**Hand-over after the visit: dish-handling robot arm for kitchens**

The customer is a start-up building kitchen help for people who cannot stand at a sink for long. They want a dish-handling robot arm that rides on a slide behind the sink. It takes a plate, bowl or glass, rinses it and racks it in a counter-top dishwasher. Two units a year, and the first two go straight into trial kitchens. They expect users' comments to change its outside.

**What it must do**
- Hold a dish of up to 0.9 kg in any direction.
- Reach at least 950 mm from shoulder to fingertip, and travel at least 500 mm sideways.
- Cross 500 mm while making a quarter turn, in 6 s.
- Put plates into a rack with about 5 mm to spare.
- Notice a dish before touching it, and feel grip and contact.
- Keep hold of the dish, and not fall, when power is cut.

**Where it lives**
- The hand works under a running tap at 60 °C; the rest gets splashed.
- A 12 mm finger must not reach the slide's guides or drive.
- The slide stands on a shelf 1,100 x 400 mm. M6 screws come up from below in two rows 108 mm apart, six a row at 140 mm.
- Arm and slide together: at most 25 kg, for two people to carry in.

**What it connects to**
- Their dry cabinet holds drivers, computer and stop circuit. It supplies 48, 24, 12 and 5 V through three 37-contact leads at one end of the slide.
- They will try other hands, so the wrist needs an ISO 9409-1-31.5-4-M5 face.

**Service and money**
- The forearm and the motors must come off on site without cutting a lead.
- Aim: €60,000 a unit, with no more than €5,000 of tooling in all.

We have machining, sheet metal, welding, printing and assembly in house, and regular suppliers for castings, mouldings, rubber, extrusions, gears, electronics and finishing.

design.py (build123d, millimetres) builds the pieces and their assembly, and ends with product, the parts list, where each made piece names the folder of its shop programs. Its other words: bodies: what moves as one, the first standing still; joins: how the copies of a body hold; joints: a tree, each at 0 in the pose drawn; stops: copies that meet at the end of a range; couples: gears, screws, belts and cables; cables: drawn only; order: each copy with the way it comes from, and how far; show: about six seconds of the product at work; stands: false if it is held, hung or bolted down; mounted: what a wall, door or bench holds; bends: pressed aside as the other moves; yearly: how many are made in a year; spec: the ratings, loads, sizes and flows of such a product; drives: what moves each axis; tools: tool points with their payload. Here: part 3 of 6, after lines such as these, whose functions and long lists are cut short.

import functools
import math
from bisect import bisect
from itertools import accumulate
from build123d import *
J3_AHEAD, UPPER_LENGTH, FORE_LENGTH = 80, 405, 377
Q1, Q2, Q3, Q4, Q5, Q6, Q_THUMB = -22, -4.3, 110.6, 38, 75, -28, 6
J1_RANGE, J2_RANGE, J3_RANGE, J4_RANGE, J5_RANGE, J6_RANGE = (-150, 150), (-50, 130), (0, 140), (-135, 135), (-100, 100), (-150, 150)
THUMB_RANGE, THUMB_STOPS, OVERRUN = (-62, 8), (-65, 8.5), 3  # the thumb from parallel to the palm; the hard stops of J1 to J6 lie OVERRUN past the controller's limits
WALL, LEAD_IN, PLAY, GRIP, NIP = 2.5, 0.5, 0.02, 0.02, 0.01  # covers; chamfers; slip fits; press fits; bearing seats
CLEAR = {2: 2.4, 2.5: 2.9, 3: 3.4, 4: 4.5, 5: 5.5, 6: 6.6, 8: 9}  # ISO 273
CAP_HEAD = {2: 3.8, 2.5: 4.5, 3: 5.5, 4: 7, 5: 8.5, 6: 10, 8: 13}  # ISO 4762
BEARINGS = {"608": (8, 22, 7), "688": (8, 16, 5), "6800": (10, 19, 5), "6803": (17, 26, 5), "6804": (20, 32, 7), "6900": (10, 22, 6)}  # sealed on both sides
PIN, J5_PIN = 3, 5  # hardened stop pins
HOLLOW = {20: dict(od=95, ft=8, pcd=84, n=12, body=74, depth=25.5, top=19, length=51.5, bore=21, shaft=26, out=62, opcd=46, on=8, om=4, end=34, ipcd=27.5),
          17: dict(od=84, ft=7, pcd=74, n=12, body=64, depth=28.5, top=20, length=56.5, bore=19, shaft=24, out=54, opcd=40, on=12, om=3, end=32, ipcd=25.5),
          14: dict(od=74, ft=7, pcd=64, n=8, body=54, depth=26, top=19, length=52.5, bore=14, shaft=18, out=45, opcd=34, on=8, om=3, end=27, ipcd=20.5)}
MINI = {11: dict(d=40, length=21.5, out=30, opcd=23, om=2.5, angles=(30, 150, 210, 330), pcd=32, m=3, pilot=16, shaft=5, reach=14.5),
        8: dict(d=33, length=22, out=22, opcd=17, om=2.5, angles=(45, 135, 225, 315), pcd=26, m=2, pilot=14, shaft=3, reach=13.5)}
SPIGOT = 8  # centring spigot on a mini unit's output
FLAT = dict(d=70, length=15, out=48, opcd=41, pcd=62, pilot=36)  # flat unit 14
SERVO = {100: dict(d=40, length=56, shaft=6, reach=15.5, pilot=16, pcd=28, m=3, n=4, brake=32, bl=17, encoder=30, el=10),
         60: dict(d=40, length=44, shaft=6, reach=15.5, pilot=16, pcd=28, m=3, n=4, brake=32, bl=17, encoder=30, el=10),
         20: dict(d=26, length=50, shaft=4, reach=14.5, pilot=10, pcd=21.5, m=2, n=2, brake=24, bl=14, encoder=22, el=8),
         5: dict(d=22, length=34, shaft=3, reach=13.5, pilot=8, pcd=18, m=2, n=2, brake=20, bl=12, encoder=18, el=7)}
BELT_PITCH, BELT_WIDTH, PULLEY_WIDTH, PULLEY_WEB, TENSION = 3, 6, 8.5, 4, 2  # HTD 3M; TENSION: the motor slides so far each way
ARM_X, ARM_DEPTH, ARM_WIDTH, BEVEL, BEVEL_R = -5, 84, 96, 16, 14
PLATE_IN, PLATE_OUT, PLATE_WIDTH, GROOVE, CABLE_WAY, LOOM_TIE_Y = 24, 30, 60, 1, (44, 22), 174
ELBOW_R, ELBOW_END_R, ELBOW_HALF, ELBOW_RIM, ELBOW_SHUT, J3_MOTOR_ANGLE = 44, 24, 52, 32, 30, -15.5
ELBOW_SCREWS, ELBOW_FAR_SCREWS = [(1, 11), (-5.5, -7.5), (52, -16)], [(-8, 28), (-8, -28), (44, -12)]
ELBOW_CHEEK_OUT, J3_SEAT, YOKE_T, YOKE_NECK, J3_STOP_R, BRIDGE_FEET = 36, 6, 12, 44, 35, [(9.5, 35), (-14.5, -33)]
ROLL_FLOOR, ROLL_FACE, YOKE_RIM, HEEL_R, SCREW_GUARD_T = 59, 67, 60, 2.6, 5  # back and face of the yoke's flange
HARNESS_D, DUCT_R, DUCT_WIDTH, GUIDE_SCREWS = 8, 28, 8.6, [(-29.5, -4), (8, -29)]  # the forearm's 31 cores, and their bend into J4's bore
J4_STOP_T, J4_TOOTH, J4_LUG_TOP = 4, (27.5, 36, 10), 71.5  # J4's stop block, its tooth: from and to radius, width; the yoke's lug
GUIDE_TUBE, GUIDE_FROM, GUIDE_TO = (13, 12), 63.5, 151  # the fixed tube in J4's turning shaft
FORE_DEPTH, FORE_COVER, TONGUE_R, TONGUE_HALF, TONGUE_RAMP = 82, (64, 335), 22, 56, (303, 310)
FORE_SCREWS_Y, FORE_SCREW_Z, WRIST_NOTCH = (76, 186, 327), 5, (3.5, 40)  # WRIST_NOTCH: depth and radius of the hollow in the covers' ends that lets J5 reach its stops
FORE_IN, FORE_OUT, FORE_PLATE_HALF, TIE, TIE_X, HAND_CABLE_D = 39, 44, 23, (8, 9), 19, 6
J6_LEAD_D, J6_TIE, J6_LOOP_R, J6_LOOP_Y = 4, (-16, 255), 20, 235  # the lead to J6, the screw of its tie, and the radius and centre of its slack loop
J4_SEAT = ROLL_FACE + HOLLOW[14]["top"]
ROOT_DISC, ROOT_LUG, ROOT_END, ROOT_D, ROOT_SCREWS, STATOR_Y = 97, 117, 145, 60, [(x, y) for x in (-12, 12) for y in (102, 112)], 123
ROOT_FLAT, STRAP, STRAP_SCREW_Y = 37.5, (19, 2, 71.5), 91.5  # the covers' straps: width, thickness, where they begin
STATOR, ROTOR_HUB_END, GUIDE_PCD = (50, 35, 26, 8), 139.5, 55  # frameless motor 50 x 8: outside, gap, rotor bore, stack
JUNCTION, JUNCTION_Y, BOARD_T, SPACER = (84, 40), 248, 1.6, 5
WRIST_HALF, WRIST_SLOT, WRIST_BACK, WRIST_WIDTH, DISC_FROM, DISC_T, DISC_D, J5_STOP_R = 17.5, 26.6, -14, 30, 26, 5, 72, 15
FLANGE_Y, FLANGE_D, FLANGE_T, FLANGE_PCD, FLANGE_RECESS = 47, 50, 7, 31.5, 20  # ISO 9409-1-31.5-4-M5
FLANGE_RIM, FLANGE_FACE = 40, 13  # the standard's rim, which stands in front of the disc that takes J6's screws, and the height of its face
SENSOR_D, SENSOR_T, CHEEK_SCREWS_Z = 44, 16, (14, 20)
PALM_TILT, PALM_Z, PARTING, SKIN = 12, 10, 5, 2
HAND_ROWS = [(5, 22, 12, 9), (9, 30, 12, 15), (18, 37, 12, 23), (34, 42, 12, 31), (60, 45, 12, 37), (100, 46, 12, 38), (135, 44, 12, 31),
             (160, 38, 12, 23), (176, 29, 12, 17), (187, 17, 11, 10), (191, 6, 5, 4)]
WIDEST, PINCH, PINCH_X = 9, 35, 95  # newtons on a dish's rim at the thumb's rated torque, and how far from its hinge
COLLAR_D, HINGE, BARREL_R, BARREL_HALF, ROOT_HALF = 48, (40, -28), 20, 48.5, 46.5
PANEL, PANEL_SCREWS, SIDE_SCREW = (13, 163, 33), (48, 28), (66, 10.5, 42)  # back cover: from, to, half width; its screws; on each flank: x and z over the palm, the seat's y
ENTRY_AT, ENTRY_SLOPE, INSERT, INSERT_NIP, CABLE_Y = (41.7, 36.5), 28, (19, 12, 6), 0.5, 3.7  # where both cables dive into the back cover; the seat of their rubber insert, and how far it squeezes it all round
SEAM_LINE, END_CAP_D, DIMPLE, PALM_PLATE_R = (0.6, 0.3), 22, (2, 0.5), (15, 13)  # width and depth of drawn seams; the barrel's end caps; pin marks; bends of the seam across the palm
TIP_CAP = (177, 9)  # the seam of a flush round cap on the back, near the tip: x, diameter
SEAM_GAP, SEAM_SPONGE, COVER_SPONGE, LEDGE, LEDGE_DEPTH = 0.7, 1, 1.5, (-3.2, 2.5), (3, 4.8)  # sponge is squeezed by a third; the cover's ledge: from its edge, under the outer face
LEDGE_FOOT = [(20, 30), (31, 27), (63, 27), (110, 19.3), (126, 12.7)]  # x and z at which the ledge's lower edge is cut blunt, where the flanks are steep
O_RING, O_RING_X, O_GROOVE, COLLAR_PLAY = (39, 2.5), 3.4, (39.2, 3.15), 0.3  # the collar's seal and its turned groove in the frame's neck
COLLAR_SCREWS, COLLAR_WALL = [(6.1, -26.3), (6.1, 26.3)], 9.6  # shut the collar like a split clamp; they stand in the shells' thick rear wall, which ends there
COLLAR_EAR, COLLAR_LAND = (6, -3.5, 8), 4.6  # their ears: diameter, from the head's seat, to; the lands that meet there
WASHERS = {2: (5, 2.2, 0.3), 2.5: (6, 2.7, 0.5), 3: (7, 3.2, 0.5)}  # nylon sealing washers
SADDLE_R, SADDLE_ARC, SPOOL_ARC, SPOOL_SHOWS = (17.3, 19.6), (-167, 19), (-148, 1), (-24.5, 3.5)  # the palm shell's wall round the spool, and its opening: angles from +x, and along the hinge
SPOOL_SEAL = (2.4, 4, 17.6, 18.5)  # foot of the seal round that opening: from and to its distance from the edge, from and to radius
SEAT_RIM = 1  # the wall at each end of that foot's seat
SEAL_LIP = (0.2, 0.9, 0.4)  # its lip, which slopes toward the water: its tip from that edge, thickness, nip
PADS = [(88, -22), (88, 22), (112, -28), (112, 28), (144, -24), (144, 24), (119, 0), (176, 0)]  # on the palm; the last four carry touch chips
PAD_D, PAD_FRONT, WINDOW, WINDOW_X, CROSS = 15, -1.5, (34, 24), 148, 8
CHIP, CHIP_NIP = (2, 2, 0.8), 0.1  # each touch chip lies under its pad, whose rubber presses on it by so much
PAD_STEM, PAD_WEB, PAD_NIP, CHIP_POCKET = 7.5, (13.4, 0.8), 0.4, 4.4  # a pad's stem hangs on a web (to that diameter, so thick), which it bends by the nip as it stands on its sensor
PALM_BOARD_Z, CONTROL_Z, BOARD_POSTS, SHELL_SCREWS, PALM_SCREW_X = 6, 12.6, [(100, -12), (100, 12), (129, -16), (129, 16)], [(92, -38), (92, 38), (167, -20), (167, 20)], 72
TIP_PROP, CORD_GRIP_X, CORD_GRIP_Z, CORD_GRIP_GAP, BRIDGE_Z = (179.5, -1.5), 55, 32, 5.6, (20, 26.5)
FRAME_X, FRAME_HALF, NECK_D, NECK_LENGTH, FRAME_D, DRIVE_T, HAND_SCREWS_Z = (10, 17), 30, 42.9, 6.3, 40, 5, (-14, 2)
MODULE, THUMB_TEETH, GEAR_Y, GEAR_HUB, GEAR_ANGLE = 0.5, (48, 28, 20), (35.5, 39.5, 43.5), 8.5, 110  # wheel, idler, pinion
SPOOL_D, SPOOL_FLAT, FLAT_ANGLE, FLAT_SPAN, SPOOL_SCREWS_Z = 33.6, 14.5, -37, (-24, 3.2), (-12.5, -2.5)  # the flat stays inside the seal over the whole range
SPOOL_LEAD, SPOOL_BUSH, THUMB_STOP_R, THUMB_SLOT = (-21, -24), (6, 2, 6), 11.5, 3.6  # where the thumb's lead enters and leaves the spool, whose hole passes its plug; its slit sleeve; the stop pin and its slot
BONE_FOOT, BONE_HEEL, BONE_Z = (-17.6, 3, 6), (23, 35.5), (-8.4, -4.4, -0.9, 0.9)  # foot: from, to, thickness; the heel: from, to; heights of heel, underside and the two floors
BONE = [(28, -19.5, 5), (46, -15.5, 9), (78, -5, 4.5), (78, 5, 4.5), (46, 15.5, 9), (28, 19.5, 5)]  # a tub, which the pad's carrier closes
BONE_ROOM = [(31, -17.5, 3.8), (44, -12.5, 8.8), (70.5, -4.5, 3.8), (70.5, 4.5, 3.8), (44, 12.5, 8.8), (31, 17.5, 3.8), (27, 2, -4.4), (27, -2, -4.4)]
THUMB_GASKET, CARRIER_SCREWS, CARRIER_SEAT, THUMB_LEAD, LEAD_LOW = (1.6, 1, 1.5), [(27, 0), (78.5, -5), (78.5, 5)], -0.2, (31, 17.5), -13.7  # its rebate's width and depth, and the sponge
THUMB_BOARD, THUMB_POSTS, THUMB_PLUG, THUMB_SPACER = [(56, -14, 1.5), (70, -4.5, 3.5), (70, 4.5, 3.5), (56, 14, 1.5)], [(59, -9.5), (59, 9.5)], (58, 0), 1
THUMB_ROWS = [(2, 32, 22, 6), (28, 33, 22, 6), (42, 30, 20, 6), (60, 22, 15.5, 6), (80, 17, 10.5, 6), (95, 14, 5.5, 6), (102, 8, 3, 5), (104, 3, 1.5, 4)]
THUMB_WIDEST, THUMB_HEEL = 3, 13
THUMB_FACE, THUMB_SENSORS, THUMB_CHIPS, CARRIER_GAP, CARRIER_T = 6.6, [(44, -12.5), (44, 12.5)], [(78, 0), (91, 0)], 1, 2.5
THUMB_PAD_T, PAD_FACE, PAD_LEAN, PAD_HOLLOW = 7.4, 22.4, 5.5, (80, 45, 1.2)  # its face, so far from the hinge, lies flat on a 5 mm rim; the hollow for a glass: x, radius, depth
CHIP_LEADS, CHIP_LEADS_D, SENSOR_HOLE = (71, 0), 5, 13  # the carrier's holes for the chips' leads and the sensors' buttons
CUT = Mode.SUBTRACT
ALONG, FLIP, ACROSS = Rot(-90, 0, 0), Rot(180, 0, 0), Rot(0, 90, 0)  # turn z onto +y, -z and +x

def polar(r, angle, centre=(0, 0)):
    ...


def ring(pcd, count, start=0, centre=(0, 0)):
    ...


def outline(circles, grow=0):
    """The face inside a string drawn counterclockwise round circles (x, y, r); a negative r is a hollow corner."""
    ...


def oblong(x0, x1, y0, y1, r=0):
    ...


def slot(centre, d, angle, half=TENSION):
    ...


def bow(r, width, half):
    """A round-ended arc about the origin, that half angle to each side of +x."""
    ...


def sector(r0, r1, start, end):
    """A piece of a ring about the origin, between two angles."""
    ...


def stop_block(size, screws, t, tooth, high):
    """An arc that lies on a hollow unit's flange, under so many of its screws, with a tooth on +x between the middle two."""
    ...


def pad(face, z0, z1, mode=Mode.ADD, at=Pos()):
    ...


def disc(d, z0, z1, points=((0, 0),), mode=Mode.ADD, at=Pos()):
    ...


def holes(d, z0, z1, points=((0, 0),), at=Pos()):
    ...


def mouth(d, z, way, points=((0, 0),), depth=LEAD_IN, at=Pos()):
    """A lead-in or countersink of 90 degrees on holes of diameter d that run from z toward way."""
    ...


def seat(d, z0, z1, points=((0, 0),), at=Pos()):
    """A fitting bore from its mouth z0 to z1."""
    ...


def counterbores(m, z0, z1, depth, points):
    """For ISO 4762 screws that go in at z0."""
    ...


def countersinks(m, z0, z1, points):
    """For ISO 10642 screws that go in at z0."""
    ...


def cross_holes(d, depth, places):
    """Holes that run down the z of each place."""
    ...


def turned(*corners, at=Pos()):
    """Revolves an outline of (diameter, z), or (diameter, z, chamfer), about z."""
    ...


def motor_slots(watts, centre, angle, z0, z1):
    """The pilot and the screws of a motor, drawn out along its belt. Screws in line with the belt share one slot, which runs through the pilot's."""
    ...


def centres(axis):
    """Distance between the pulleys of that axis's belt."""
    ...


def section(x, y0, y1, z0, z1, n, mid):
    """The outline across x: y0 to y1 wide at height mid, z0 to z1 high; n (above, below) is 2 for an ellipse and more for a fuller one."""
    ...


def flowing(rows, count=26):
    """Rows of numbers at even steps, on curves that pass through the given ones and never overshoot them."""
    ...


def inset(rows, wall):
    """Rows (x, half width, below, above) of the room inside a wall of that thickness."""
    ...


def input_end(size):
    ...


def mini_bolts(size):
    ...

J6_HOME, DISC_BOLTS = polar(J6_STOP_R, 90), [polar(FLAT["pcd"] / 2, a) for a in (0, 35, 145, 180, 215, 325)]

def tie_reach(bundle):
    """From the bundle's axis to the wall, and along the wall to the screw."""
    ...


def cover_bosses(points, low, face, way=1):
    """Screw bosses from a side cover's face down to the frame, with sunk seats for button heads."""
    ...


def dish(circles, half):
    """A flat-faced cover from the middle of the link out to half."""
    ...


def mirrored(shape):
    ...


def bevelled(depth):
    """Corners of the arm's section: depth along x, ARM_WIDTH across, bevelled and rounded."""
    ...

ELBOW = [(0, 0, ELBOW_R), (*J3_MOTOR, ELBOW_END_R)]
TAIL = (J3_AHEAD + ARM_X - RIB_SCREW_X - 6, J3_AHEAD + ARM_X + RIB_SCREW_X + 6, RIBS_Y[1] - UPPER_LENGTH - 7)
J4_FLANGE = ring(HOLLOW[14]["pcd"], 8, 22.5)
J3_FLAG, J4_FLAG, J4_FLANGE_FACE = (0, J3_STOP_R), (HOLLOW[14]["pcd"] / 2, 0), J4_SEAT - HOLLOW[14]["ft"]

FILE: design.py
def make_j4_stop():
    return stop_block(14, 2, J4_STOP_T, J4_TOOTH, J4_FLANGE_FACE - ROLL_FACE - 1.2)


def make_harness_bush():  # leads the harness into the guide tube, whose end it steadies
    outside, bore = GUIDE_TUBE
    with BuildPart() as bush:
        turned((19, ROLL_FLOOR - 1), (24, ROLL_FLOOR - 1, 0.3), (24, ROLL_FLOOR), (21.06, ROLL_FLOOR), (21.06, ROLL_FACE - 1.6, LEAD_IN), (outside + 0.2, ROLL_FACE - 1.6, 0.3),
               (outside + 0.2, GUIDE_FROM - 0.3), (bore, GUIDE_FROM - 0.3), (bore, GUIDE_FROM - 0.7))
    return bush.part


def elbow_shell():
    with BuildPart() as cover:
        add(dish(ELBOW, ELBOW_HALF))
        pad(oblong(-60, ELBOW_SHUT, -60, 60), 0, ELBOW_RIM, CUT)  # the yoke swings here
        pad(oblong(ELBOW_SHUT - 10, TAIL[1] + 5, -60, -24), 0, ELBOW_CHEEK_OUT + 0.5, CUT)
    return cover.part


def make_elbow_cover():
    with BuildPart() as cover:
        add(elbow_shell())
        cover_bosses(ELBOW_SCREWS[2:], ELBOW_CHEEK_OUT, ELBOW_HALF)
        disc(8, ELBOW_HALF - WALL - 0.5, ELBOW_HALF - 1, ELBOW_SCREWS[:2])
        holes(CLEAR[3], 0, ELBOW_HALF, ELBOW_SCREWS[:2])
    return cover.part


def make_elbow_far_cover():
    with BuildPart() as cover:
        add(elbow_shell().mirror(Plane.XY))
        cover_bosses(ELBOW_FAR_SCREWS, ELBOW_CHEEK_OUT, ELBOW_HALF, -1)
    return cover.part


# ======================================================================== Forearm

J5_MOTOR, J5_PULLEY_Z = (0, FORE_LENGTH - centres(5)), FORE_IN + SERVO[20]["reach"] - PULLEY_WIDTH
J5_BOLTS, J5_SUNK = ring(MINI[11]["pcd"], 4, 0, (0, FORE_LENGTH)), 2
J5_HOME, J5_LUG_Z = polar(J5_STOP_R, 90, (0, FORE_LENGTH)), -FORE_IN + 6.5
HARNESS_TIE, HAND_TIE = Pos(TIE_X - TIE[0] / 2, FORE_SCREWS_Y[1], tie_reach(HARNESS_D)[1]) * Rot(0, -90, 0), (12, 303)
TIE_SCREWS = [(x, y) for y in FORE_SCREWS_Y[1:] for x in (-TIE_X, TIE_X)]
JUNCTION_HOLES = [(x * (JUNCTION[0] / 2 - 4), y * (JUNCTION[1] / 2 - 4)) for x in (-1, 1) for y in (-1, 1)]
JUNCTION_SCREWS = [(-v, JUNCTION_Y + u) for u, v in JUNCTION_HOLES]
GUIDE_BOLTS, READER_AT = ring(GUIDE_PCD, 3, 90), polar(18, 0)


def make_forearm_root():  # houses the J4 reducer and the frameless motor
    """Built along z, which is the forearm's axis."""
    u, (stator, *_), x, y = HOLLOW[14], STATOR, ROOT_FLAT - 1, STRAP[0] / 2 - 1
    with BuildPart() as root:
        for d, top in ((u["od"], ROOT_DISC), (ROOT_D, ROOT_LUG)):
            pad(outline([(0, 0, d / 2), (17, FORE_IN - 2, 2), (-17, FORE_IN - 2, 2), (0, 0, d / 2), (-17, 2 - FORE_IN, 2), (17, 2 - FORE_IN, 2)]), J4_SEAT, top)
        pad(outline([(0, 0, u["od"] / 2), (x, -y, 1), (x, y, 1), (0, 0, u["od"] / 2), (-x, y, 1), (-x, -y, 1)]), J4_SEAT, ROOT_DISC)  # flats for the covers' straps
        disc(ROOT_D, J4_SEAT, ROOT_END)
        seat(u["body"], J4_SEAT, J4_SEAT + u["depth"] + 1)
        holes(stator - 2.6, J4_SEAT, ROOT_END)
        seat(stator + 0.04, ROOT_END, STATOR_Y)
        holes(3, J4_SEAT, ROOT_DISC, J4_FLANGE)
        holes(2.5, ROOT_END, ROOT_END - 9, GUIDE_BOLTS)
        cross_holes(4, 10, [Pos(x, way * FORE_IN, y) * Rot(-90 * way, 0, 0) for x, y in ROOT_SCREWS for way in (-1, 1)])
        cross_holes(3, 9, [Pos(way * ROOT_FLAT, z, STRAP_SCREW_Y) * Rot(0, 90 * way, 0) for z in (-FORE_SCREW_Z, FORE_SCREW_Z) for way in (-1, 1)])
    return root.part


STRAP_SCREWS, J4_INPUT = [(x, STRAP_SCREW_Y) for x in (-FORE_SCREW_Z, FORE_SCREW_Z)], J4_SEAT - input_end(14)


def make_cover_strap():  # reaches back from the root, over the J4 reducer's flange, to the covers' first screws
    width, t, start = STRAP
    with BuildPart() as strap:
        pad(oblong(-width / 2, width / 2, start, ROOT_DISC, 2), 0, t)
        countersinks(3, t, 0, STRAP_SCREWS)
        holes(3, 0, t, [(x, FORE_SCREWS_Y[0]) for x, _ in STRAP_SCREWS])
    return strap.part


def make_rotor_hub():  # carries the J4 rotor and the encoder's ring
    u, d = HOLLOW[14], STATOR[2] - 0.03
    with BuildPart() as hub:
        turned((u["end"] + PLAY, J4_INPUT - 3, 0.3), (31, J4_INPUT - 3, 0.3), (31, STATOR_Y), (d, STATOR_Y), (d, ROTOR_HUB_END, 0.3), (u["bore"], ROTOR_HUB_END), (u["bore"], J4_INPUT), (u["end"] + PLAY, J4_INPUT))
        holes(3.2, J4_INPUT, ROTOR_HUB_END, ring(u["ipcd"], 3, 22.5))
    return hub.part


def make_cable_guide():  # holds the guide tube and the encoder's reader
    outside, bore = GUIDE_TUBE
    with BuildPart() as guide:
        turned((outside - 0.08, ROOT_END, 0.3), (ROOT_D, ROOT_END), (ROOT_D, ROOT_END + 3, LEAD_IN), (19, ROOT_END + 3), (19, GUIDE_TO + 2.5, LEAD_IN), (bore, GUIDE_TO + 2.5, 1.5),
               (bore, GUIDE_TO), (outside - 0.08, GUIDE_TO))
        holes(CLEAR[2.5], ROOT_END, ROOT_END + 3, GUIDE_BOLTS)
        holes(CLEAR[2], ROOT_END, ROOT_END + 3, [READER_AT])
        holes(9, ROOT_END, ROOT_END + 3, ring(42, 2, 35))  # motor and encoder leads
    return guide.part


def make_guide_tube():  # keeps the harness off the turning shaft of J4 from end to end
    with BuildPart() as tube:
        disc(GUIDE_TUBE[0], GUIDE_FROM, GUIDE_TO)
        holes(GUIDE_TUBE[1], GUIDE_FROM, GUIDE_TO)
    return tube.part


def forearm_plate(way):
    z0, z1, nose, neck = way * FORE_IN, way * FORE_OUT, TONGUE_R - WALL, FORE_SCREWS_Y[2] + 7
    pad(outline([(0, FORE_LENGTH, nose), (-nose - 6, neck + 8, -6), (3 - FORE_PLATE_HALF, neck - 1, 3), (3 - FORE_PLATE_HALF, ROOT_DISC + 1, 3),
                 (FORE_PLATE_HALF - 3, ROOT_DISC + 1, 3), (FORE_PLATE_HALF - 3, neck - 1, 3), (nose + 6, neck + 8, -6)]), z0, z1)
    pad(oblong(-12, 12, ROOT_LUG + 8, FORE_SCREWS_Y[1] - 12, 11), z0, z1, CUT)
    pad(oblong(-10, 10, FORE_SCREWS_Y[1] + 12, FORE_SCREWS_Y[2] - 32, 9), z0, z1, CUT)
    for y in FORE_SCREWS_Y[1:]:
        for x in (-1, 1):
            pad(oblong(*sorted((x * (TIE_X - TIE[0] / 2 - 1.6), x * 40)), y - TIE[1] / 2 - 0.1, y + TIE[1] / 2 + 0.1, 1.6), z0, z0 + way * GROOVE, CUT)
    countersinks(4, z1, z0, ROOT_SCREWS)
    countersinks(3, z1, z0, TIE_SCREWS)


def make_forearm_drive_plate():  # holds the J5 reducer and its motor
    with BuildPart() as plate:
        forearm_plate(1)
        seat(MINI[11]["pilot"], FORE_IN, FORE_OUT, [(0, FORE_LENGTH)])
        holes(CLEAR[3], FORE_IN, FORE_OUT, J5_BOLTS)
        holes(CLEAR[4], FORE_IN, FORE_OUT, JUNCTION_SCREWS)  # a key reaches the board's screws through these
        holes(4, FORE_IN, FORE_OUT, [HAND_TIE, J6_TIE])
        motor_slots(20, J5_MOTOR, 90, FORE_IN, FORE_OUT)
        for centre in ring(SERVO[20]["pcd"], 2, 0, J5_MOTOR):  # the screws' heads lie flush, under the pulley's flange
            pad(slot(centre, CAP_HEAD[2] + 0.8, 90), FORE_OUT - J5_SUNK, FORE_OUT, CUT)
    return plate.part


def make_forearm_idle_plate():  # holds the far bearing of J5, its stops and the junction board
    bearing = BEARINGS["6800"][1]
    with BuildPart() as plate:
        forearm_plate(-1)
        seat(bearing + PLAY / 2, -FORE_IN, 1 - FORE_OUT, [(0, FORE_LENGTH)])  # slides over the outer ring by hand
        holes(bearing - 3, -FORE_OUT, -FORE_IN, [(0, FORE_LENGTH)])
        pad(slot((0, FORE_LENGTH - 27), 7, 90, 7), -FORE_OUT, -FORE_IN, CUT)  # for the home switch's lead
        holes(3, -FORE_OUT, -FORE_IN, JUNCTION_SCREWS + [J5_HOME])
        for way, limit in zip((1, -1), J5_RANGE):  # the trunnion's pin meets these lugs
            pad(oblong(*sorted((way * J5_PIN / 2, way * (J5_PIN / 2 + 9))), 14.5, 19.5, 1.2), -FORE_IN, J5_LUG_Z + 2, at=Pos(0, FORE_LENGTH) * Rot(0, 0, limit - way * OVERRUN))
    return plate.part


def make_forearm_tie():  # joins the two plates and takes the covers' screws
    """Its length lies along x and its outer face looks up."""
    half = FORE_IN + GROOVE
    with BuildPart() as tie:
        pad(oblong(-TIE[0] / 2, TIE[0] / 2, -TIE[1] / 2, TIE[1] / 2), -half, half, at=ACROSS)
        holes(3, -TIE[0] / 2, TIE[0] / 2, [(-FORE_SCREW_Z, 0), (FORE_SCREW_Z, 0)])
        holes(4, -TIE[0] / 2, TIE[0] / 2, [(-tie_reach(HARNESS_D)[1], 0)])  # for the harness's tie
        cross_holes(3, 10, [Pos(way * half, 0, 0) * Rot(0, 90 * way, 0) for way in (-1, 1)])
    return tie.part

def tongue(wall):
    """The raised, round-nosed cheek over the wrist's belt."""
    start, full = TONGUE_RAMP
    with BuildPart() as cheek:
        pad(outline([(0, FORE_LENGTH, TONGUE_R), (3 - TONGUE_R, start + 3, 3), (TONGUE_R - 3, start + 3, 3)], -wall), FORE_IN - 2 * bool(wall), TONGUE_HALF - wall)
        chamfer(cheek.edges().group_by(Axis.Z)[-1], 1.5 - wall / 2)
        pad(outline([(start - 1 + wall, ARM_WIDTH / 2 - 1 - wall, 0), (full + 1 + wall, TONGUE_HALF + 1 - wall, 0), (start - 1, TONGUE_HALF + 1, 0)]), -30, 30, CUT, Plane.YZ.location)
    return cheek.part


def make_forearm_cover():
    low, high = FORE_COVER
    with BuildPart() as cover:
        pad(outline(bevelled(FORE_DEPTH)), low, high, at=ALONG)
        add(tongue(0))
        pad(outline(bevelled(FORE_DEPTH), -WALL), low, high, CUT, ALONG)
        add(tongue(SKIN - 0.2), mode=CUT)
        pad(oblong(-60, 60, 0, 450), 0.15, -60, CUT)
        pad(oblong(-30, 30, high, high + 8), 0, FORE_OUT + 0.3, CUT)  # the plate's shoulders
        holes(2 * WRIST_NOTCH[1], -60, 60, at=Pos(0, high - WRIST_NOTCH[0] + WRIST_NOTCH[1], 0) * ACROSS)
        for way in (-1, 1):
            side = Pos(0, 0, FORE_SCREW_Z) * Rot(0, 90 * way, 0)
            disc(8, TIE_X + TIE[0] / 2, FORE_DEPTH / 2 - 1, [(0, y) for y in FORE_SCREWS_Y[1:]], at=side)
            holes(CLEAR[3], 0, FORE_DEPTH / 2, [(0, y) for y in FORE_SCREWS_Y], side)
        pad(oblong(-ROOT_FLAT - STRAP[1], ROOT_FLAT + STRAP[1], STRAP[2] - 0.5, ROOT_DISC + 0.5), 0, STRAP[0] / 2 + 0.5, CUT)  # room for the straps
    return cover.part


def make_forearm_far_cover():
    return mirrored(make_forearm_cover())


def bare_board(face, fixings, d):
    with BuildPart() as board:
        pad(face, 0, BOARD_T)
        holes(d, 0, BOARD_T, fixings)
    return board.part


def make_junction_board():  # shares the harness out to the wrist and the hand
    return bare_board(oblong(-JUNCTION[0] / 2, JUNCTION[0] / 2, -JUNCTION[1] / 2, JUNCTION[1] / 2, 2), JUNCTION_HOLES, 3.2)


# ======================================================================== Wrist

DISC_TO = DISC_FROM + DISC_T
CHEEK_SCREWS = [Pos(-WRIST_WIDTH / 2, way * (WRIST_SLOT / 2 + WRIST_HALF) / 2, z) * Rot(0, -90, 0) for way in (-1, 1) for z in CHEEK_SCREWS_Z]


def make_wrist_housing():
    """Built along z, which is the hand's axis; the pitch axis is y."""
    m = SERVO[20]
    with BuildPart() as housing:
        disc(DISC_D, DISC_FROM, DISC_TO)
        for way in (-1, 1):
            pad(oblong(-WRIST_WIDTH / 2, WRIST_WIDTH / 2, *sorted((way * WRIST_SLOT / 2, way * WRIST_HALF)), 1), WRIST_BACK, DISC_FROM)
        seat(FLAT["pilot"], DISC_TO, DISC_TO - 1.6)
        seat(m["pilot"], DISC_FROM, DISC_TO)
        holes(CLEAR[2], DISC_FROM, DISC_TO, ring(m["pcd"], 2))
        holes(CLEAR[3], DISC_FROM, DISC_TO, DISC_BOLTS + [J6_HOME])
        holes(SPIGOT, -WRIST_HALF, WRIST_HALF, at=ALONG)
        holes(CLEAR[2.5], -WRIST_HALF, 0, mini_bolts(11), ALONG)
        holes(3, 0, WRIST_HALF, mini_bolts(11), ALONG)
        cross_holes(2, 7, CHEEK_SCREWS)
    return housing.part


def make_wrist_trunnion():  # the wrist's far journal, with the pin that meets its stops
    d, _, width = BEARINGS["6800"]
    end = 1 - FORE_OUT
    with BuildPart() as pin:
        turned((0, end), (d + NIP / 2, end, LEAD_IN), (d + NIP / 2, end + width), (12.6, end + width), (12.6, -WRIST_HALF - 4), (29, -WRIST_HALF - 4, LEAD_IN), (29, -WRIST_HALF, LEAD_IN),
               (SPIGOT - PLAY, -WRIST_HALF), (SPIGOT - PLAY, 3 - WRIST_HALF, LEAD_IN), (0, 3 - WRIST_HALF))
        holes(CLEAR[3], -WRIST_HALF - 4, -WRIST_HALF, mini_bolts(11))
        holes(J5_PIN - GRIP, -7, 7, at=Pos(0, 0, J5_LUG_Z) * ALONG)
    return pin.part


def make_tool_flange():  # ISO 9409-1-31.5-4-M5
    with BuildPart() as flange:
        turned((12, -2), (FLANGE_RECESS - PLAY, -2, 0.3), (FLANGE_RECESS - PLAY, 0), (FLANGE_D, 0, LEAD_IN), (FLANGE_D, FLANGE_T, LEAD_IN), (FLANGE_RIM, FLANGE_T),
               (FLANGE_RIM, FLANGE_FACE, LEAD_IN), (FLANGE_RECESS, FLANGE_FACE, LEAD_IN), (FLANGE_RECESS, 3), (12, 3))
        counterbores(3, FLANGE_FACE, 0, FLANGE_FACE - FLANGE_T + 3.5, ring(FLAT["opcd"], 4, 22.5))  # these notch the rim, and sink the heads in the disc
        holes(5, 0, FLANGE_FACE, ring(FLANGE_PCD, 4, 45))
        holes(5 - GRIP, 0, FLANGE_FACE, [polar(FLANGE_PCD / 2, 90)])
        cross_holes(PIN - GRIP, 5, [Pos(0, FLANGE_D / 2, FLANGE_T / 2) * ALONG])
    return flange.part


# ======================================================================== Hand

PALM = Pos(0, 0, PALM_Z) * Rot(0, PALM_TILT, 0)  # the palm's face is z = 0 here
SIDE = Rot(90, 0, 0)  # draws in the hand's x and z; its own z is the hand's -y, where the thumb's drive lies
GEARS = [HINGE] + [polar(MODULE * teeth / 2, GEAR_ANGLE, HINGE) for teeth in (THUMB_TEETH[0] + THUMB_TEETH[1], THUMB_TEETH[0] + 2 * THUMB_TEETH[1] + THUMB_TEETH[2])]
SPOOL_FROM, SPOOL_TO, PLATE_Y = 1 - FRAME_HALF, FRAME_HALF - MINI[8]["length"], FRAME_HALF + DRIVE_T / 2
FRAME_SCREWS = [(sum(FRAME_X) / 2, z) for z in HAND_SCREWS_Z]
PALM_SCREWS = [(PALM_SCREW_X, -PLATE_Y), (PALM_SCREW_X, PLATE_Y)]
PROXIMITY = [(WINDOW_X, 0), *ring(2 * CROSS, 4, 0, (WINDOW_X, 0))]
PANEL_LUGS, LUG_Z, LUG_D = [(PANEL_SCREWS[0], way * PANEL_SCREWS[1]) for way in (-1, 1)], 28.5, 6.5  # square to the palm, as the cover swings shut
SIDE_SCREWS = [PALM * Pos(SIDE_SCREW[0], way * SIDE_SCREW[2], SIDE_SCREW[1]) * Rot(-90 * way, 0, 0) for way in (-1, 1)]
ON_HINGE, OVER_PALM = SIDE * Pos(*HINGE), PALM * Pos(0, 0, 10)
SADDLE, ENTRY = ON_HINGE * Rot(0, 0, sum(SPOOL_ARC) / 2), Pos(ENTRY_AT[0], 0, ENTRY_AT[1]) * Rot(0, 90 + ENTRY_SLOPE, 0)


@functools.cache
def hand_skin(wall):
    slope = math.tan(math.radians(PALM_TILT))
    rows = [(x, half, below, above, PALM_Z + WIDEST - slope * x) for x, half, below, above in flowing(inset(HAND_ROWS, wall))]
    return Solid.make_loft([section(x, -half, half, mid - below, mid + above, (2.5, 3.5), mid) for x, half, below, above, mid in rows])


@functools.cache
def hand_form(wall):
    """The mitten, flat on the palm, with the block at its root and the thumb's barrel."""
    with BuildPart() as root:
        pad(outline([(16, -14, 12), (*HINGE, BARREL_R - 1), (46, -1, 13), (18, -1, 14)], -wall), wall - ROOT_HALF, ROOT_HALF - wall, at=SIDE)
        fillet(root.edges().filter_by(Plane.XZ), 6 - wall)
    with BuildPart() as barrel:
        disc(2 * (BARREL_R - wall), wall - BARREL_HALF, BARREL_HALF - wall, [HINGE], at=SIDE)
        fillet(barrel.edges().filter_by(GeomType.CIRCLE), 8 - wall)
    with BuildPart() as form:
        add(hand_skin(wall))
        split(bisect_by=Plane(PALM).offset(wall))
        add(root.part)
        add(barrel.part)
    return form.part


@functools.cache
def hand_shell():
    with BuildPart() as room:
        add(hand_form(SKIN))
        pad(oblong(0, COLLAR_WALL, -60, 60), -40, 40, CUT)
    with BuildPart() as shell:
        add(hand_form(0))
        turned((0, 0.5), (COLLAR_D, 0.5, 1.5), (COLLAR_D, 14), (0, 14), at=ACROSS)
        add(room.part, mode=CUT)
        holes(NECK_D + COLLAR_PLAY, 0, NECK_LENGTH + 0.5, at=ACROSS)  # the collar closes on the O-ring, and bears on the frame's neck under the grip
        holes(FRAME_D + 0.6, 0, 20, at=ACROSS)
        pad(oblong(COLLAR_WALL, FRAME_X[1], -26, 26), 4, 10.5, CUT)  # room for the frame
    return shell.part


def collar_ears(way):
    """Their lands meet outside the seam's gasket, so that the screws squeeze O-ring and sponge by a set amount."""
    d, low, high = COLLAR_EAR
    with BuildPart() as ears:
        disc(d, way * SEAM_GAP / 2, high if way > 0 else low, COLLAR_SCREWS)
        if way > 0:
            fillet(ears.edges().group_by(Axis.Z)[-1], 1.2)
        disc(COLLAR_LAND, 0, way, COLLAR_SCREWS)
        pad(oblong(COLLAR_SCREWS[0][0] + 0.5, COLLAR_WALL, -60, 60), -SEAM_GAP / 2, SEAM_GAP / 2, CUT)
    return ears.part


def parting(gap):
    """All that lies above the seam between the shells: along the palm, then level to the collar."""
    knee = (PALM_Z + PARTING / math.cos(math.radians(PALM_TILT))) / math.tan(math.radians(PALM_TILT))
    return outline([(-5, gap, 0), (knee, gap, 0), (*polar(150, -PALM_TILT, (knee, gap)), 0), (220, 80, 0), (-5, 80, 0)])


def panel(grow):
    start, end, half = PANEL
    return outline([(start + 24, 24 - half, 24), (end - 26, 26 - half + 2, 26), (end - 26, half - 28, 26), (start + 24, half - 24, 24)], grow)


def window_outline(grow):
    return slot((WINDOW_X, 0), WINDOW[1] + 2 * grow, 0, (WINDOW[0] - WINDOW[1]) / 2)


def saddle_patch(r0, r1, grow, flare=0):
    """A piece of a tube about z, with +x in its middle: as large as the opening for the spool, and so much more all round; at r1 by flare more still."""
    (low, high), rims = SPOOL_SHOWS, ((r0, grow), (r1, grow + flare))
    inner, outer = [[polar(r, way * ((SPOOL_ARC[1] - SPOOL_ARC[0]) / 2 + math.degrees(more / SADDLE_R[0]))) for way in (-1, 0, 1)] for r, more in rims]
    plan = Face(Wire([Edge.make_three_point_arc(*outer), Edge.make_line(outer[2], inner[2]), Edge.make_three_point_arc(*inner[::-1]), Edge.make_line(inner[0], outer[0])]))
    with BuildPart() as patch:
        pad(plan, low - grow - flare, high + grow + flare)
        for end, way in ((low, -1), (high, 1))[:2 * bool(flare)]:
            corners = [(r0 - 1, grow - flare / (r1 - r0)), (r1 + 1, grow + flare + flare / (r1 - r0)), (r0 - 1, grow + flare + flare / (r1 - r0))]
            add(Solid.revolve(Face(Wire.make_polygon([(-r, 0, end + way * more) for r, more in corners])), 360, Axis.Z), mode=CUT)
    return patch.part


def palm_plate(grow):
    """The finger's end of the palm, with the pads that carry touch chips."""
    (x, y), (round_r, hollow_r) = PADS[3], PALM_PLATE_R
    return outline([(*PADS[6], round_r), (x, -y, -hollow_r), (x + 20, -60, 1), (210, -60, 1), (210, 60, 1), (x + 20, 60, 1), (x, y, -hollow_r)], grow)


def make_palm_shell():
    (inner, outer), (wide, deep), seat_reach = SADDLE_R, SEAM_LINE, SPOOL_SEAL[1] + 0.1
    span = SPOOL_SHOWS[0] - seat_reach - SEAT_RIM, SPOOL_SHOWS[1] + seat_reach + SEAT_RIM
    with BuildPart() as shell:
        add(hand_shell())
        pad(parting(-SEAM_GAP / 2), -60, 60, CUT, SIDE)
        pad(sector(inner, outer - 0.1, *SADDLE_ARC), *span, at=ON_HINGE)
        pad(sector(outer, BARREL_R + 1, SPOOL_ARC[0], SPOOL_ARC[1] + 14), SPOOL_FROM, SPOOL_TO, CUT, ON_HINGE)
        pad(oblong(0, BARREL_R - 1 - SKIN, 0, 10), *span, CUT, ON_HINGE)  # lets the shell on over the spool
        add(SADDLE * saddle_patch(inner - 1, BARREL_R + 2, 0), mode=CUT)  # the thumb's spool shows here
        add(SADDLE * saddle_patch(inner - 1, SPOOL_SEAL[3], seat_reach), mode=CUT)  # seat of its seal
        for side in (ON_HINGE, ON_HINGE * FLIP):
            pad(sector((END_CAP_D - wide) / 2, (END_CAP_D + wide) / 2, -90, 90) + sector((END_CAP_D - wide) / 2, (END_CAP_D + wide) / 2, 90, 270), BARREL_HALF - deep, BARREL_HALF, CUT, side)
            cross_holes(*DIMPLE, [side * Pos(0, 0, BARREL_HALF)])
        pad(palm_plate(wide / 2) - palm_plate(-wide / 2), -1, deep, CUT, PALM)
        add(collar_ears(-1))
        holes(2.5, COLLAR_EAR[1], 0, COLLAR_SCREWS)
        for x, y in COLLAR_SCREWS:
            pad(slot((x - 2, y), COLLAR_LAND, 0), -30, COLLAR_EAR[1], CUT)  # for the head and its driver
        disc(6, 1, PALM_BOARD_Z, BOARD_POSTS, at=PALM)
        disc(8, 1, PARTING, SHELL_SCREWS, at=PALM)
        disc(7, 1, 3, PALM_SCREWS, at=PALM)
        pad(window_outline(1.6), 1, SKIN + 1, at=PALM)
        holes(1.8, 0.7, PALM_BOARD_Z, BOARD_POSTS, PALM)
        holes(2.5, -5, PARTING, SHELL_SCREWS, PALM)
        holes(WASHERS[2][0] + 0.4, -5, 2 + WASHERS[2][2], SHELL_SCREWS, PALM)
        holes(CLEAR[2.5], 0, 3, PALM_SCREWS, PALM)
        holes(PAD_D + 0.3, 0, SKIN, PADS, PALM)
        pad(window_outline(0.1), 0, SKIN, CUT, PALM)
        pad(window_outline(-1.5), 0, SKIN + 1, CUT, PALM)
    return shell.part


def lip_flank(above):
    """All within the lip's underside, or within a flank so far above it."""
    (start, _, inner, outer), (tip, _, nip) = SPOOL_SEAL, SEAL_LIP
    edge = SPOOL_D / 2 - nip
    slope = (start + 0.6 - tip) / (inner - edge)
    return saddle_patch(edge - 0.2, outer, tip - slope * (0.2 + above), slope * (outer - edge + 0.2))


def make_spool_seal():  # a glued foot and a thin lip, which the spool bends up and the water presses down
    (start, end, inner, outer), (tip, t, _) = SPOOL_SEAL, SEAL_LIP
    with BuildPart() as lip:
        add(lip_flank(0))
        add(lip_flank(t), mode=CUT)
        add(saddle_patch(SPOOL_D / 2 - 2, outer + 1, tip), mode=CUT)
        add(saddle_patch(SPOOL_D / 2 - 2, outer - 0.1, end - 0.3), mode=Mode.INTERSECT)
    with BuildPart() as seal:
        add(saddle_patch(inner, outer, end))
        add(saddle_patch(inner - 1, outer + 1, start), mode=CUT)
        add(lip.part)
    return seal.part


def make_seam_gasket():  # stuck to the palm shell's rim, from the O-ring round the finger and back
    with BuildPart() as strip:
        add(hand_shell())
        pad(parting(-SEAM_GAP / 2), -60, 60, Mode.INTERSECT, SIDE)
        pad(parting(SEAM_SPONGE - SEAM_GAP / 2), -60, 60, CUT, SIDE)
        pad(oblong(HINGE[0], HINGE[0] + 30, -39, 39), -5, 5, CUT)
        for x, y in COLLAR_SCREWS:
            pad(oblong(0, x + 1.5, y - COLLAR_LAND / 2 - 0.1, y + COLLAR_LAND / 2 + 0.1, 0.5), -5, 5, CUT)
    return strip.part


def under_the_back(face, low, wall):
    """A block that rises from low over the palm until it is that far under the hand's outer face."""
    with BuildPart() as block:
        pad(face, low, 60, at=PALM)
        add(hand_skin(wall), mode=Mode.INTERSECT)
    return block.part


def under_the_edge(inner, outer, high, low):
    """A band under the back cover's edge, between those distances from it and those depths; it runs inside the cover's screws."""
    with BuildPart() as opening:
        pad(panel(inner), 2, 70, at=OVER_PALM)
        holes(LUG_D + 0.5 - 2 * inner, 0, 60, PANEL_LUGS, PALM)
    with BuildPart() as band:
        pad(panel(outer), 3, 60, at=OVER_PALM)
        add(opening.part, mode=CUT)
        add(hand_skin(high), mode=Mode.INTERSECT)
        add(hand_skin(low), mode=CUT)
    return band.part


def entry_outline(grow):
    return slot((0, 0), INSERT[1] + 2 * grow, 90, (INSERT[0] - INSERT[1]) / 2)


def make_back_shell():
    x = CORD_GRIP_X
    with BuildPart() as bosses:
        disc(6, PARTING, 17, SHELL_SCREWS, at=PALM)
        for along, y in SHELL_SCREWS:
            pad(oblong(along - 1.5, along + 1.5, *sorted((y, 2 * y))), PARTING + 1, 16, at=PALM)
        for place in SIDE_SCREWS:
            disc(9, FRAME_HALF + DRIVE_T + 0.1 - SIDE_SCREW[2], 10, at=place)
        pad(oblong(x - 3, x + 3, -50, 50), *BRIDGE_Z)  # bridge and anvil of the cord grip
        pad(oblong(x - 2, x + 2, -10, 10, 1), BRIDGE_Z[0], CORD_GRIP_Z - CORD_GRIP_GAP / 2)
        disc(4, PALM_BOARD_Z + BOARD_T + 0.2, 40, [TIP_PROP], at=PALM)  # backs the board behind the tip's pad
        add(hand_skin(SKIN / 2), mode=Mode.INTERSECT)
    with BuildPart() as cups:  # blind, so that the cover's screws stay outside the seal
        disc(LUG_D + 4, LUG_Z - 8, 60, PANEL_LUGS, at=PALM)
        add(hand_skin(LEDGE_DEPTH[0] + 0.5), mode=Mode.INTERSECT)
    with BuildPart() as below_ledge:
        pad(outline([(x, z, 0) for x, z in ((LEDGE_FOOT[0][0], 0), (LEDGE_FOOT[-1][0], 0), *LEDGE_FOOT[::-1])]), -60, 60, at=SIDE)
    (cap_x, cap_d), (wide, deep) = TIP_CAP, SEAM_LINE
    with BuildPart() as cap_seam:
        disc(cap_d + wide, WIDEST, 40, [(cap_x, 0)], at=PALM)
        holes(cap_d - wide, WIDEST, 40, [(cap_x, 0)], PALM)
        add(hand_skin(deep), mode=CUT)
    with BuildPart() as shell:
        add(hand_shell())
        add(cap_seam.part, mode=CUT)
        pad(parting(SEAM_GAP / 2), -60, 60, Mode.INTERSECT, SIDE)
        add(under_the_back(panel(LEDGE[1] - 0.3), 13, SKIN / 2) - hand_skin(LEDGE_DEPTH[0] + 1) - below_ledge.part)
        pad(panel(0.25), 2, 70, CUT, OVER_PALM)
        add(under_the_edge(*LEDGE, *LEDGE_DEPTH) - below_ledge.part)  # the ledge that the cover's gasket lies on
        add(bosses.part)
        add(cups.part)
        add(collar_ears(1))
        holes(1.8, 0, COLLAR_EAR[2] - 1.3, COLLAR_SCREWS)
        holes(1.8, PARTING, 14, SHELL_SCREWS, PALM)
        holes(LUG_D + 1, LUG_Z, LUG_Z + 20, PANEL_LUGS, PALM)
        holes(1.8, LUG_Z - 7, LUG_Z, PANEL_LUGS, PALM)
        cross_holes(CLEAR[2.5], 8, SIDE_SCREWS)
        cross_holes(WASHERS[2.5][0] + 0.4, -10, SIDE_SCREWS)
    return shell.part


def make_cover_gasket():
    with BuildPart() as gasket:
        add(under_the_edge(LEDGE[0] + 0.2, -0.4, SKIN, SKIN + COVER_SPONGE))
        for x, y in PANEL_LUGS:
            pad(slot((x, y + math.copysign(5, y)), LUG_D + 1.2, 90, 5), 0, 60, CUT, PALM)
    return gasket.part


def make_back_cover():
    x, end, half = CORD_GRIP_X, PANEL[1] + LEDGE[0], INSERT[2] / 2
    with BuildPart() as bosses:
        disc(LUG_D, LUG_Z, 60, PANEL_LUGS, at=PALM)
        pad(oblong(x - 2, x + 2, -10, 10, 1), CORD_GRIP_Z + CORD_GRIP_GAP / 2, 60)  # squeezes both cables onto the anvil
        pad(entry_outline(2), -22, half + 1.2, at=ENTRY)
        pad(oblong(end - 8, end - 1.5, -7, 7), 22, 60, at=PALM)
        add(hand_skin(SKIN / 2), mode=Mode.INTERSECT)
    with BuildPart() as cover:
        add(hand_shell())
        pad(panel(-0.25), 2, 70, Mode.INTERSECT, OVER_PALM)
        add(bosses.part)
        add(under_the_back(oblong(end - 4, end + 2.5, -6, 6), 22.5, LEDGE_DEPTH[1] + 0.1))  # tongue that hooks under the ledge
        for y in (-17, 17):  # ribs that keep it flat on its gasket
            add(under_the_back(oblong(x - 15, end - 12, y - 0.8, y + 0.8), 15, SKIN / 2) - hand_skin(SKIN + 4))
        holes(2.5, LUG_Z, 60, PANEL_LUGS, PALM)
        holes(4.4, LUG_Z + 3.5, 60, PANEL_LUGS, PALM)
        pad(entry_outline(0), -40, half, CUT, ENTRY)
        pad(entry_outline(-1), half, half + 2, CUT, ENTRY)
    return cover.part


def make_cable_insert():
    with BuildPart() as insert:
        pad(entry_outline(INSERT_NIP), -INSERT[2] / 2, INSERT[2] / 2)
        holes(HAND_CABLE_D, -INSERT[2], INSERT[2], [(0, -CABLE_Y), (0, CABLE_Y)])
    return insert.part


def make_hand_frame():  # joins the force sensor, on a film of liquid gasket, to the thumb's two plates
    """Built along z, which is the hand's x; its x is the hand's -z."""
    with BuildPart() as frame:
        y = FRAME_HALF - 2
        pad(outline([(0, 0, FRAME_D / 2), (16, y, 2), (-4, y, 2), (0, 0, FRAME_D / 2), (-4, -y, 2), (16, -y, 2)]), *FRAME_X)
        near, far = O_RING_X - O_GROOVE[1] / 2, O_RING_X + O_GROOVE[1] / 2
        turned((0, 0), (NECK_D, 0), (NECK_D, near), (O_GROOVE[0], near), (O_GROOVE[0], far), (NECK_D, far), (NECK_D, NECK_LENGTH), (FRAME_D, NECK_LENGTH), (FRAME_D, FRAME_X[0]), (0, FRAME_X[0]))
        disc(16 - PLAY, -2.5, 0)
        holes(9, -2.5, FRAME_X[1])
        pad(slot(polar(15, 135), 7, 135, 15), FRAME_X[1] - 5, FRAME_X[1], CUT)  # the sensor's lead passes the thumb's motor here
        counterbores(3, FRAME_X[1], 0, 10, ring(FLANGE_PCD, 4))
        cross_holes(3, 10, [Pos(-z, way * FRAME_HALF, x) * Rot(-90 * way, 0, 0) for x, z in FRAME_SCREWS for way in (-1, 1)])
    return frame.part


def hand_plate(way):
    def on_palm(x, z):
        point = (PALM * Pos(x, 0, z)).position
        return point.X, point.Z
    z0, z1 = way * FRAME_HALF, way * (FRAME_HALF + DRIVE_T)
    pad(outline([(FRAME_X[0] + 4, HAND_SCREWS_Z[0], 4), (*HINGE, 15.8), (*on_palm(PALM_SCREW_X - 13.2, 1), -2), (*on_palm(PALM_SCREW_X + 3, 5), 2), (*on_palm(PALM_SCREW_X + 2, 11), 3),
                 (GEARS[2][0] + 2, GEARS[2][1] + 4, 12), (FRAME_X[0] + 4, HAND_SCREWS_Z[1], 4)]), z0, z1)
    countersinks(3, z1, z0, FRAME_SCREWS)
    holes(2.5, z0, z1, [on_palm(*SIDE_SCREW[:2])])
    holes(2.5, 3, 10.5, [(PALM_SCREW_X, -way * PLATE_Y)], SIDE.inverse() * PALM)


THUMB_UNIT_BOLTS = ring(MINI[8]["pcd"], 4, GEAR_ANGLE + 45, HINGE)


def make_thumb_drive_plate():  # holds the thumb's reducer, motor and idler
    m, out = SERVO[5], FRAME_HALF + DRIVE_T
    with BuildPart() as plate:
        hand_plate(1)
        seat(MINI[8]["pilot"], FRAME_HALF, out, [HINGE])
        seat(m["pilot"], FRAME_HALF, out, [GEARS[2]])
        counterbores(2, out, FRAME_HALF, 2, THUMB_UNIT_BOLTS)
        holes(CLEAR[2], FRAME_HALF, out, ring(m["pcd"], 2, GEAR_ANGLE + 90, GEARS[2]))
        holes(PIN - GRIP / 2, FRAME_HALF, out, [GEARS[1]])
    return plate.part


def make_thumb_bearing_plate():  # holds the spool's far bearing, and stops the thumb short of the palm
    low, high = [90 + FLAT_ANGLE - PALM_TILT + angle for angle in THUMB_STOPS]
    half = (high - low) / 2 - math.degrees((THUMB_SLOT - PIN) / 2 / THUMB_STOP_R)
    with BuildPart() as plate:
        hand_plate(-1)
        seat(BEARINGS["688"][1] - NIP, -FRAME_HALF, 1 - FRAME_HALF - DRIVE_T, [HINGE])
        holes(13, -FRAME_HALF, -FRAME_HALF - DRIVE_T, [HINGE])
        holes(18, -FRAME_HALF, -FRAME_HALF - DRIVE_T, [(GEARS[2][0] + 3, GEARS[2][1] + 1)])
        pad(bow(THUMB_STOP_R, THUMB_SLOT, half), -FRAME_HALF - DRIVE_T, -FRAME_HALF, CUT, Pos(*HINGE) * Rot(0, 0, (low + high) / 2))
    return plate.part


def gear(teeth, bore, hub):
    """A spur gear of 20 degrees with a tooth on +x, and a hub with an M2 set screw."""
    pitch, face = MODULE * teeth / 2, GEAR_Y[1] - GEAR_Y[0]
    base, root, tip = pitch * math.cos(math.radians(20)), pitch - 1.25 * MODULE, pitch + MODULE

    def half_tooth(r):
        roll = math.acos(min(base / r, 1))
        return math.degrees((math.pi * MODULE / 2 - 0.05) / (2 * pitch) + math.tan(math.radians(20)) - math.radians(20) - math.tan(roll) + roll)

    edges = []
    for k in range(teeth):
        rise, fall = [[polar(r, 360 * k / teeth + way * half_tooth(r)) for r in (root, pitch, tip)] for way in (-1, 1)]
        edges += [Edge.make_three_point_arc(*rise), Edge.make_line(rise[2], fall[2]), Edge.make_three_point_arc(*fall[::-1]), Edge.make_line(fall[0], polar(root, 360 * (k + 1) / teeth - half_tooth(root)))]
    with BuildPart() as wheel:
        pad(Face(Wire(edges)), 0, face)
        if hub:
            disc(hub, face, GEAR_Y[2] - GEAR_Y[0])
            holes(2, 0, hub, at=Pos(0, 0, face + 2) * ACROSS)
        holes(bore, 0, 10)
    return wheel.part


def make_thumb_wheel():  # on the reducer's input
    return gear(THUMB_TEETH[0], MINI[8]["shaft"] + PLAY / 2, GEAR_HUB)


def make_thumb_idler():  # runs on its pin
    return gear(THUMB_TEETH[1], 4.03, 0)


def make_thumb_pinion():  # on the motor's shaft
    return gear(THUMB_TEETH[2], SERVO[5]["shaft"] + PLAY / 2, GEAR_HUB)


def make_idler_pin():  # pressed into the drive plate
    out = FRAME_HALF + DRIVE_T
    with BuildPart() as pin:
        turned((0, FRAME_HALF + 0.3), (PIN + GRIP, FRAME_HALF + 0.3, 0.3), (PIN + GRIP, out), (3.98, out), (3.98, GEAR_Y[1] + 0.1), (6.5, GEAR_Y[1] + 0.1), (6.5, GEAR_Y[1] + 1.6, 0.3), (0, GEAR_Y[1] + 1.6))
    return pin.part


SPOOL_LEAD_AT = Pos(SPOOL_FLAT, 0, SPOOL_LEAD[0]) * Rot(0, 90 - math.degrees(math.atan2(SPOOL_LEAD[0] - SPOOL_LEAD[1], SPOOL_FLAT + SPOOL_D / 2)), 0)


def make_thumb_spool():
    """Built on the hinge, with its flat on +x."""
    d, end, face = BEARINGS["688"][0] - PLAY / 2, 1 - FRAME_HALF - DRIVE_T, SPOOL_FROM + 0.5
    with BuildPart() as spool:
        turned((0, end), (d, end, LEAD_IN), (d, SPOOL_FROM), (10.4, SPOOL_FROM), (10.4, face), (SPOOL_D, face, LEAD_IN), (SPOOL_D, SPOOL_TO, LEAD_IN),
               (SPIGOT + PLAY, SPOOL_TO, 0.3), (SPIGOT + PLAY, SPOOL_TO - 4), (0, SPOOL_TO - 4))
        counterbores(2.5, face, SPOOL_TO, SPOOL_TO - face - 15, mini_bolts(8))
        holes(PIN - GRIP, face, face + 7.5, [(0, THUMB_STOP_R)])
        pad(oblong(SPOOL_FLAT, 30, -30, 30), *FLAT_SPAN, CUT)
        cross_holes(3, 11, [Pos(SPOOL_FLAT, 0, z) * ACROSS for z in SPOOL_SCREWS_Z])
        holes(SPOOL_BUSH[0], 1, -SPOOL_D, at=SPOOL_LEAD_AT)
    return spool.part


@functools.cache
def thumb_skin(wall):
    return Solid.make_loft([section(x, -half, half, THUMB_WIDEST - below, THUMB_WIDEST + above, (4, 2.6), THUMB_WIDEST) for x, half, below, above in flowing(inset(THUMB_ROWS, wall), 20)])


def thumb_outline(grow):
    return outline([(32, -23, 9), (62, -43, -22), (88, 0, 15), (62, 43, -22), (32, 23, 9)], grow)


CARRIER_Z = THUMB_FACE + CARRIER_GAP
PAD_Z, THUMB_BOARD_Z, THUMB_SCREWS = CARRIER_Z + CARRIER_T, BONE_Z[3] + THUMB_SPACER, [(28, -10), (28, 10)]
BONE_LOW, BONE_BACK, SENSOR_SEAT, BOARD_FLOOR = BONE_Z
BONE_ROOT, BONE_TOE, BONE_SOLE = [(Rot(0, 0, FLAT_ANGLE) * Pos(SPOOL_FLAT + out, across)).position for out, across in ((0, 8.3), (0, -8.3), (BONE_FOOT[2], -5))]
BONE_SCREWS = [SIDE * Rot(0, 0, FLAT_ANGLE) * Pos(SPOOL_FLAT + BONE_FOOT[2], 0, z) * ACROSS for z in SPOOL_SCREWS_Z]


def make_thumb_bone():  # takes the pinch to the spool, and keeps the thumb's sensors and board dry
    """x runs along the thumb from its hinge, and z toward the palm."""
    (start, end), foot_t, (ledge, deep, _) = BONE_HEEL, BONE_FOOT[2], THUMB_GASKET
    root, toe, sole = BONE_ROOT, BONE_TOE, BONE_SOLE
    hollow = (sole.X + (BONE_LOW - sole.Y) * math.tan(math.radians(-FLAT_ANGLE)), BONE_LOW)
    with BuildSketch() as profile:
        Polygon((root.X, root.Y), (toe.X, toe.Y), (sole.X, sole.Y), hollow, (start + 2, BONE_LOW), (start + 2, root.Y), align=None)
        fillet(profile.vertices().sort_by_distance(hollow)[0], 5.2)
    with BuildPart() as bone:
        pad(outline(BONE), BONE_LOW, CARRIER_Z)
        pad(oblong(end, 120, -50, 50), BONE_LOW, BONE_BACK, CUT)
        pad(profile.face(), *BONE_FOOT[:2], at=SIDE)
        pad(outline(BONE_ROOM), BOARD_FLOOR, CARRIER_Z, CUT)
        pad(outline(BONE_ROOM[:2] + BONE_ROOM[4:]), SENSOR_SEAT, BOARD_FLOOR, CUT)
        pad(outline(BONE_ROOM, ledge), CARRIER_Z - deep, CARRIER_Z, CUT)
        cross_holes(CLEAR[3], foot_t, BONE_SCREWS)
        holes(CLEAR[3], BONE_BACK, SENSOR_SEAT, THUMB_SENSORS)
        holes(SPOOL_BUSH[0], BONE_LOW, SENSOR_SEAT, [THUMB_LEAD])
        counterbores(2.5, BONE_LOW, CARRIER_Z, CARRIER_SEAT - BONE_LOW, CARRIER_SCREWS)
        holes(3, BONE_LOW, BONE_LOW + 6, THUMB_SCREWS)
        holes(2, BOARD_FLOOR, BOARD_FLOOR - 3.8, THUMB_POSTS)
    return bone.part


def make_thumb_gasket():  # stuck into the bone's rebate
    ledge, _, t = THUMB_GASKET
    with BuildPart() as gasket:
        pad(outline(BONE_ROOM, ledge - 0.1), 0, t)
        pad(outline(BONE_ROOM, 0.1), 0, t, CUT)
    return gasket.part


def make_thumb():
    """A cover on the bone, in the same axes; it carries none of the pinch, and drains at its heel."""
    start, end = BONE_HEEL
    with BuildPart() as thumb:
        add(thumb_skin(0))
        pad(oblong(THUMB_HEEL, 120, -50, 50), -30, THUMB_FACE, Mode.INTERSECT)
        holes(2 * BARREL_R + 3, -50, 50, at=SIDE)  # clears the barrel
        pad(outline(BONE, 0.3), BONE_BACK - 0.3, THUMB_FACE, CUT)
        pad(outline(BONE, 0.3) & oblong(0, end + 0.3, -50, 50), BONE_LOW, THUMB_FACE, CUT)
        pad(oblong(0, start + 1, -BONE_FOOT[1] - 2, BONE[-1][1] + 4), BONE_LOW - 2, THUMB_FACE, CUT)
        for x, y in THUMB_SENSORS:  # their screws' heads
            pad(slot((x - 6, y), 8, 0, 6), BONE_BACK - 2.6, THUMB_FACE, CUT)
        cross_holes(6.2, -25, [place * Pos(0, 0, -1) for place in BONE_SCREWS])
        holes(CLEAR[3], -30, BONE_LOW, THUMB_SCREWS)
        holes(6.2, -30, BONE_LOW - 3.4, THUMB_SCREWS)
        pad(outline([(10, -SPOOL_LEAD[0], 1.6), (*THUMB_LEAD, 1.6)]), LEAD_LOW, THUMB_FACE, CUT)  # the lead's way
    return thumb.part


def make_pad_carrier():  # the bone's lid, screwed down hard: it carries the pinch, and the sensors feel the pad through its two holes
    with BuildPart() as carrier:
        pad(thumb_outline(0), 0, CARRIER_T)
        holes(SENSOR_HOLE, 0, CARRIER_T, THUMB_SENSORS)
        holes(2.5, 0, CARRIER_T, CARRIER_SCREWS)
        holes(CHIP_LEADS_D + 0.1, 0, CARRIER_T, [CHIP_LEADS])
    return carrier.part


def make_thumb_pad():
    face, (x, r, depth) = Pos(0, 0, -PAD_Z) * Rot(0, PAD_LEAN, 0) * Pos(0, 0, PAD_FACE), PAD_HOLLOW
    with BuildPart() as cushion:
        pad(thumb_outline(0), 0, THUMB_PAD_T)
        split(bisect_by=Plane(face), keep=Keep.BOTTOM)
        upper = cushion.edges().filter_by(lambda edge: edge.bounding_box().min.Z > 1)
        fillet(upper.filter_by(lambda edge: edge.geom_type != GeomType.LINE or edge.bounding_box().size.X > 0.1), 2.2)  # all round its face
        holes(2 * r, -40, 40, [(x, r - depth)], face * SIDE)
        pad(oblong(CHIP_LEADS[0] - 2, THUMB_CHIPS[1][0] + 2.8, -2.8, 2.8, 2), 0, 1.2, CUT)  # for the chips and their leads, inside the glued face
        disc(3, CHIP[2] - CHIP_NIP, 1.2, THUMB_CHIPS)  # a stud presses on each chip
    return cushion.part

def make_palm_pad():
    """z = 0 is the palm's face. The soft web takes up the errors of posts, glue and solder, and keeps about 0.7 N on the sensor."""
    (web, t), face, back = PAD_WEB, PAD_FRONT, SKIN + 1.2
    end = back + PAD_NIP
    with BuildPart() as button:
        turned((0, face), (PAD_D, face, 0.5), (PAD_D, SKIN), (PAD_D + 2.4, SKIN), (PAD_D + 2.4, back - 0.2), (web, back - 0.2), (web, face + t, 0.2), (PAD_STEM, face + t, 0.2), (PAD_STEM, end), (0, end))
        holes(CHIP_POCKET, end - CHIP[2] + CHIP_NIP, end)
        mouth(CHIP_POCKET, end, -1, depth=0.4)
    return button.part


def make_window():
    with BuildPart() as pane:
        pad(window_outline(0), 0, SKIN)
    return pane.part


PALM_BOARD = [(84, -24, 5), (114, -31, 4), (146, -26, 5), (165, -18.5, -5), (176, 0, 7), (165, 18.5, -5), (146, 26, 5), (114, 31, 4), (84, 24, 5)]
CONTROL_BOARD = [(86, -23, 3), (131, -19, 3), (131, 19, 3), (86, 23, 3)]


def make_palm_board():  # carries the palm's sensors underneath
    return bare_board(outline(PALM_BOARD), BOARD_POSTS, 2.4)


def make_thumb_board():  # reads the thumb's four sensors inside the bone
    return bare_board(outline(THUMB_BOARD), THUMB_POSTS, 2.2)


def make_control_board():  # stands on spacers over the palm board
    return bare_board(outline(CONTROL_BOARD), BOARD_POSTS, 2.4)


# ======================================================================== The links' places

RAIL, BASE, TURRET = Rot(0, 0, 90), Pos(), Rot(0, 0, Q1)
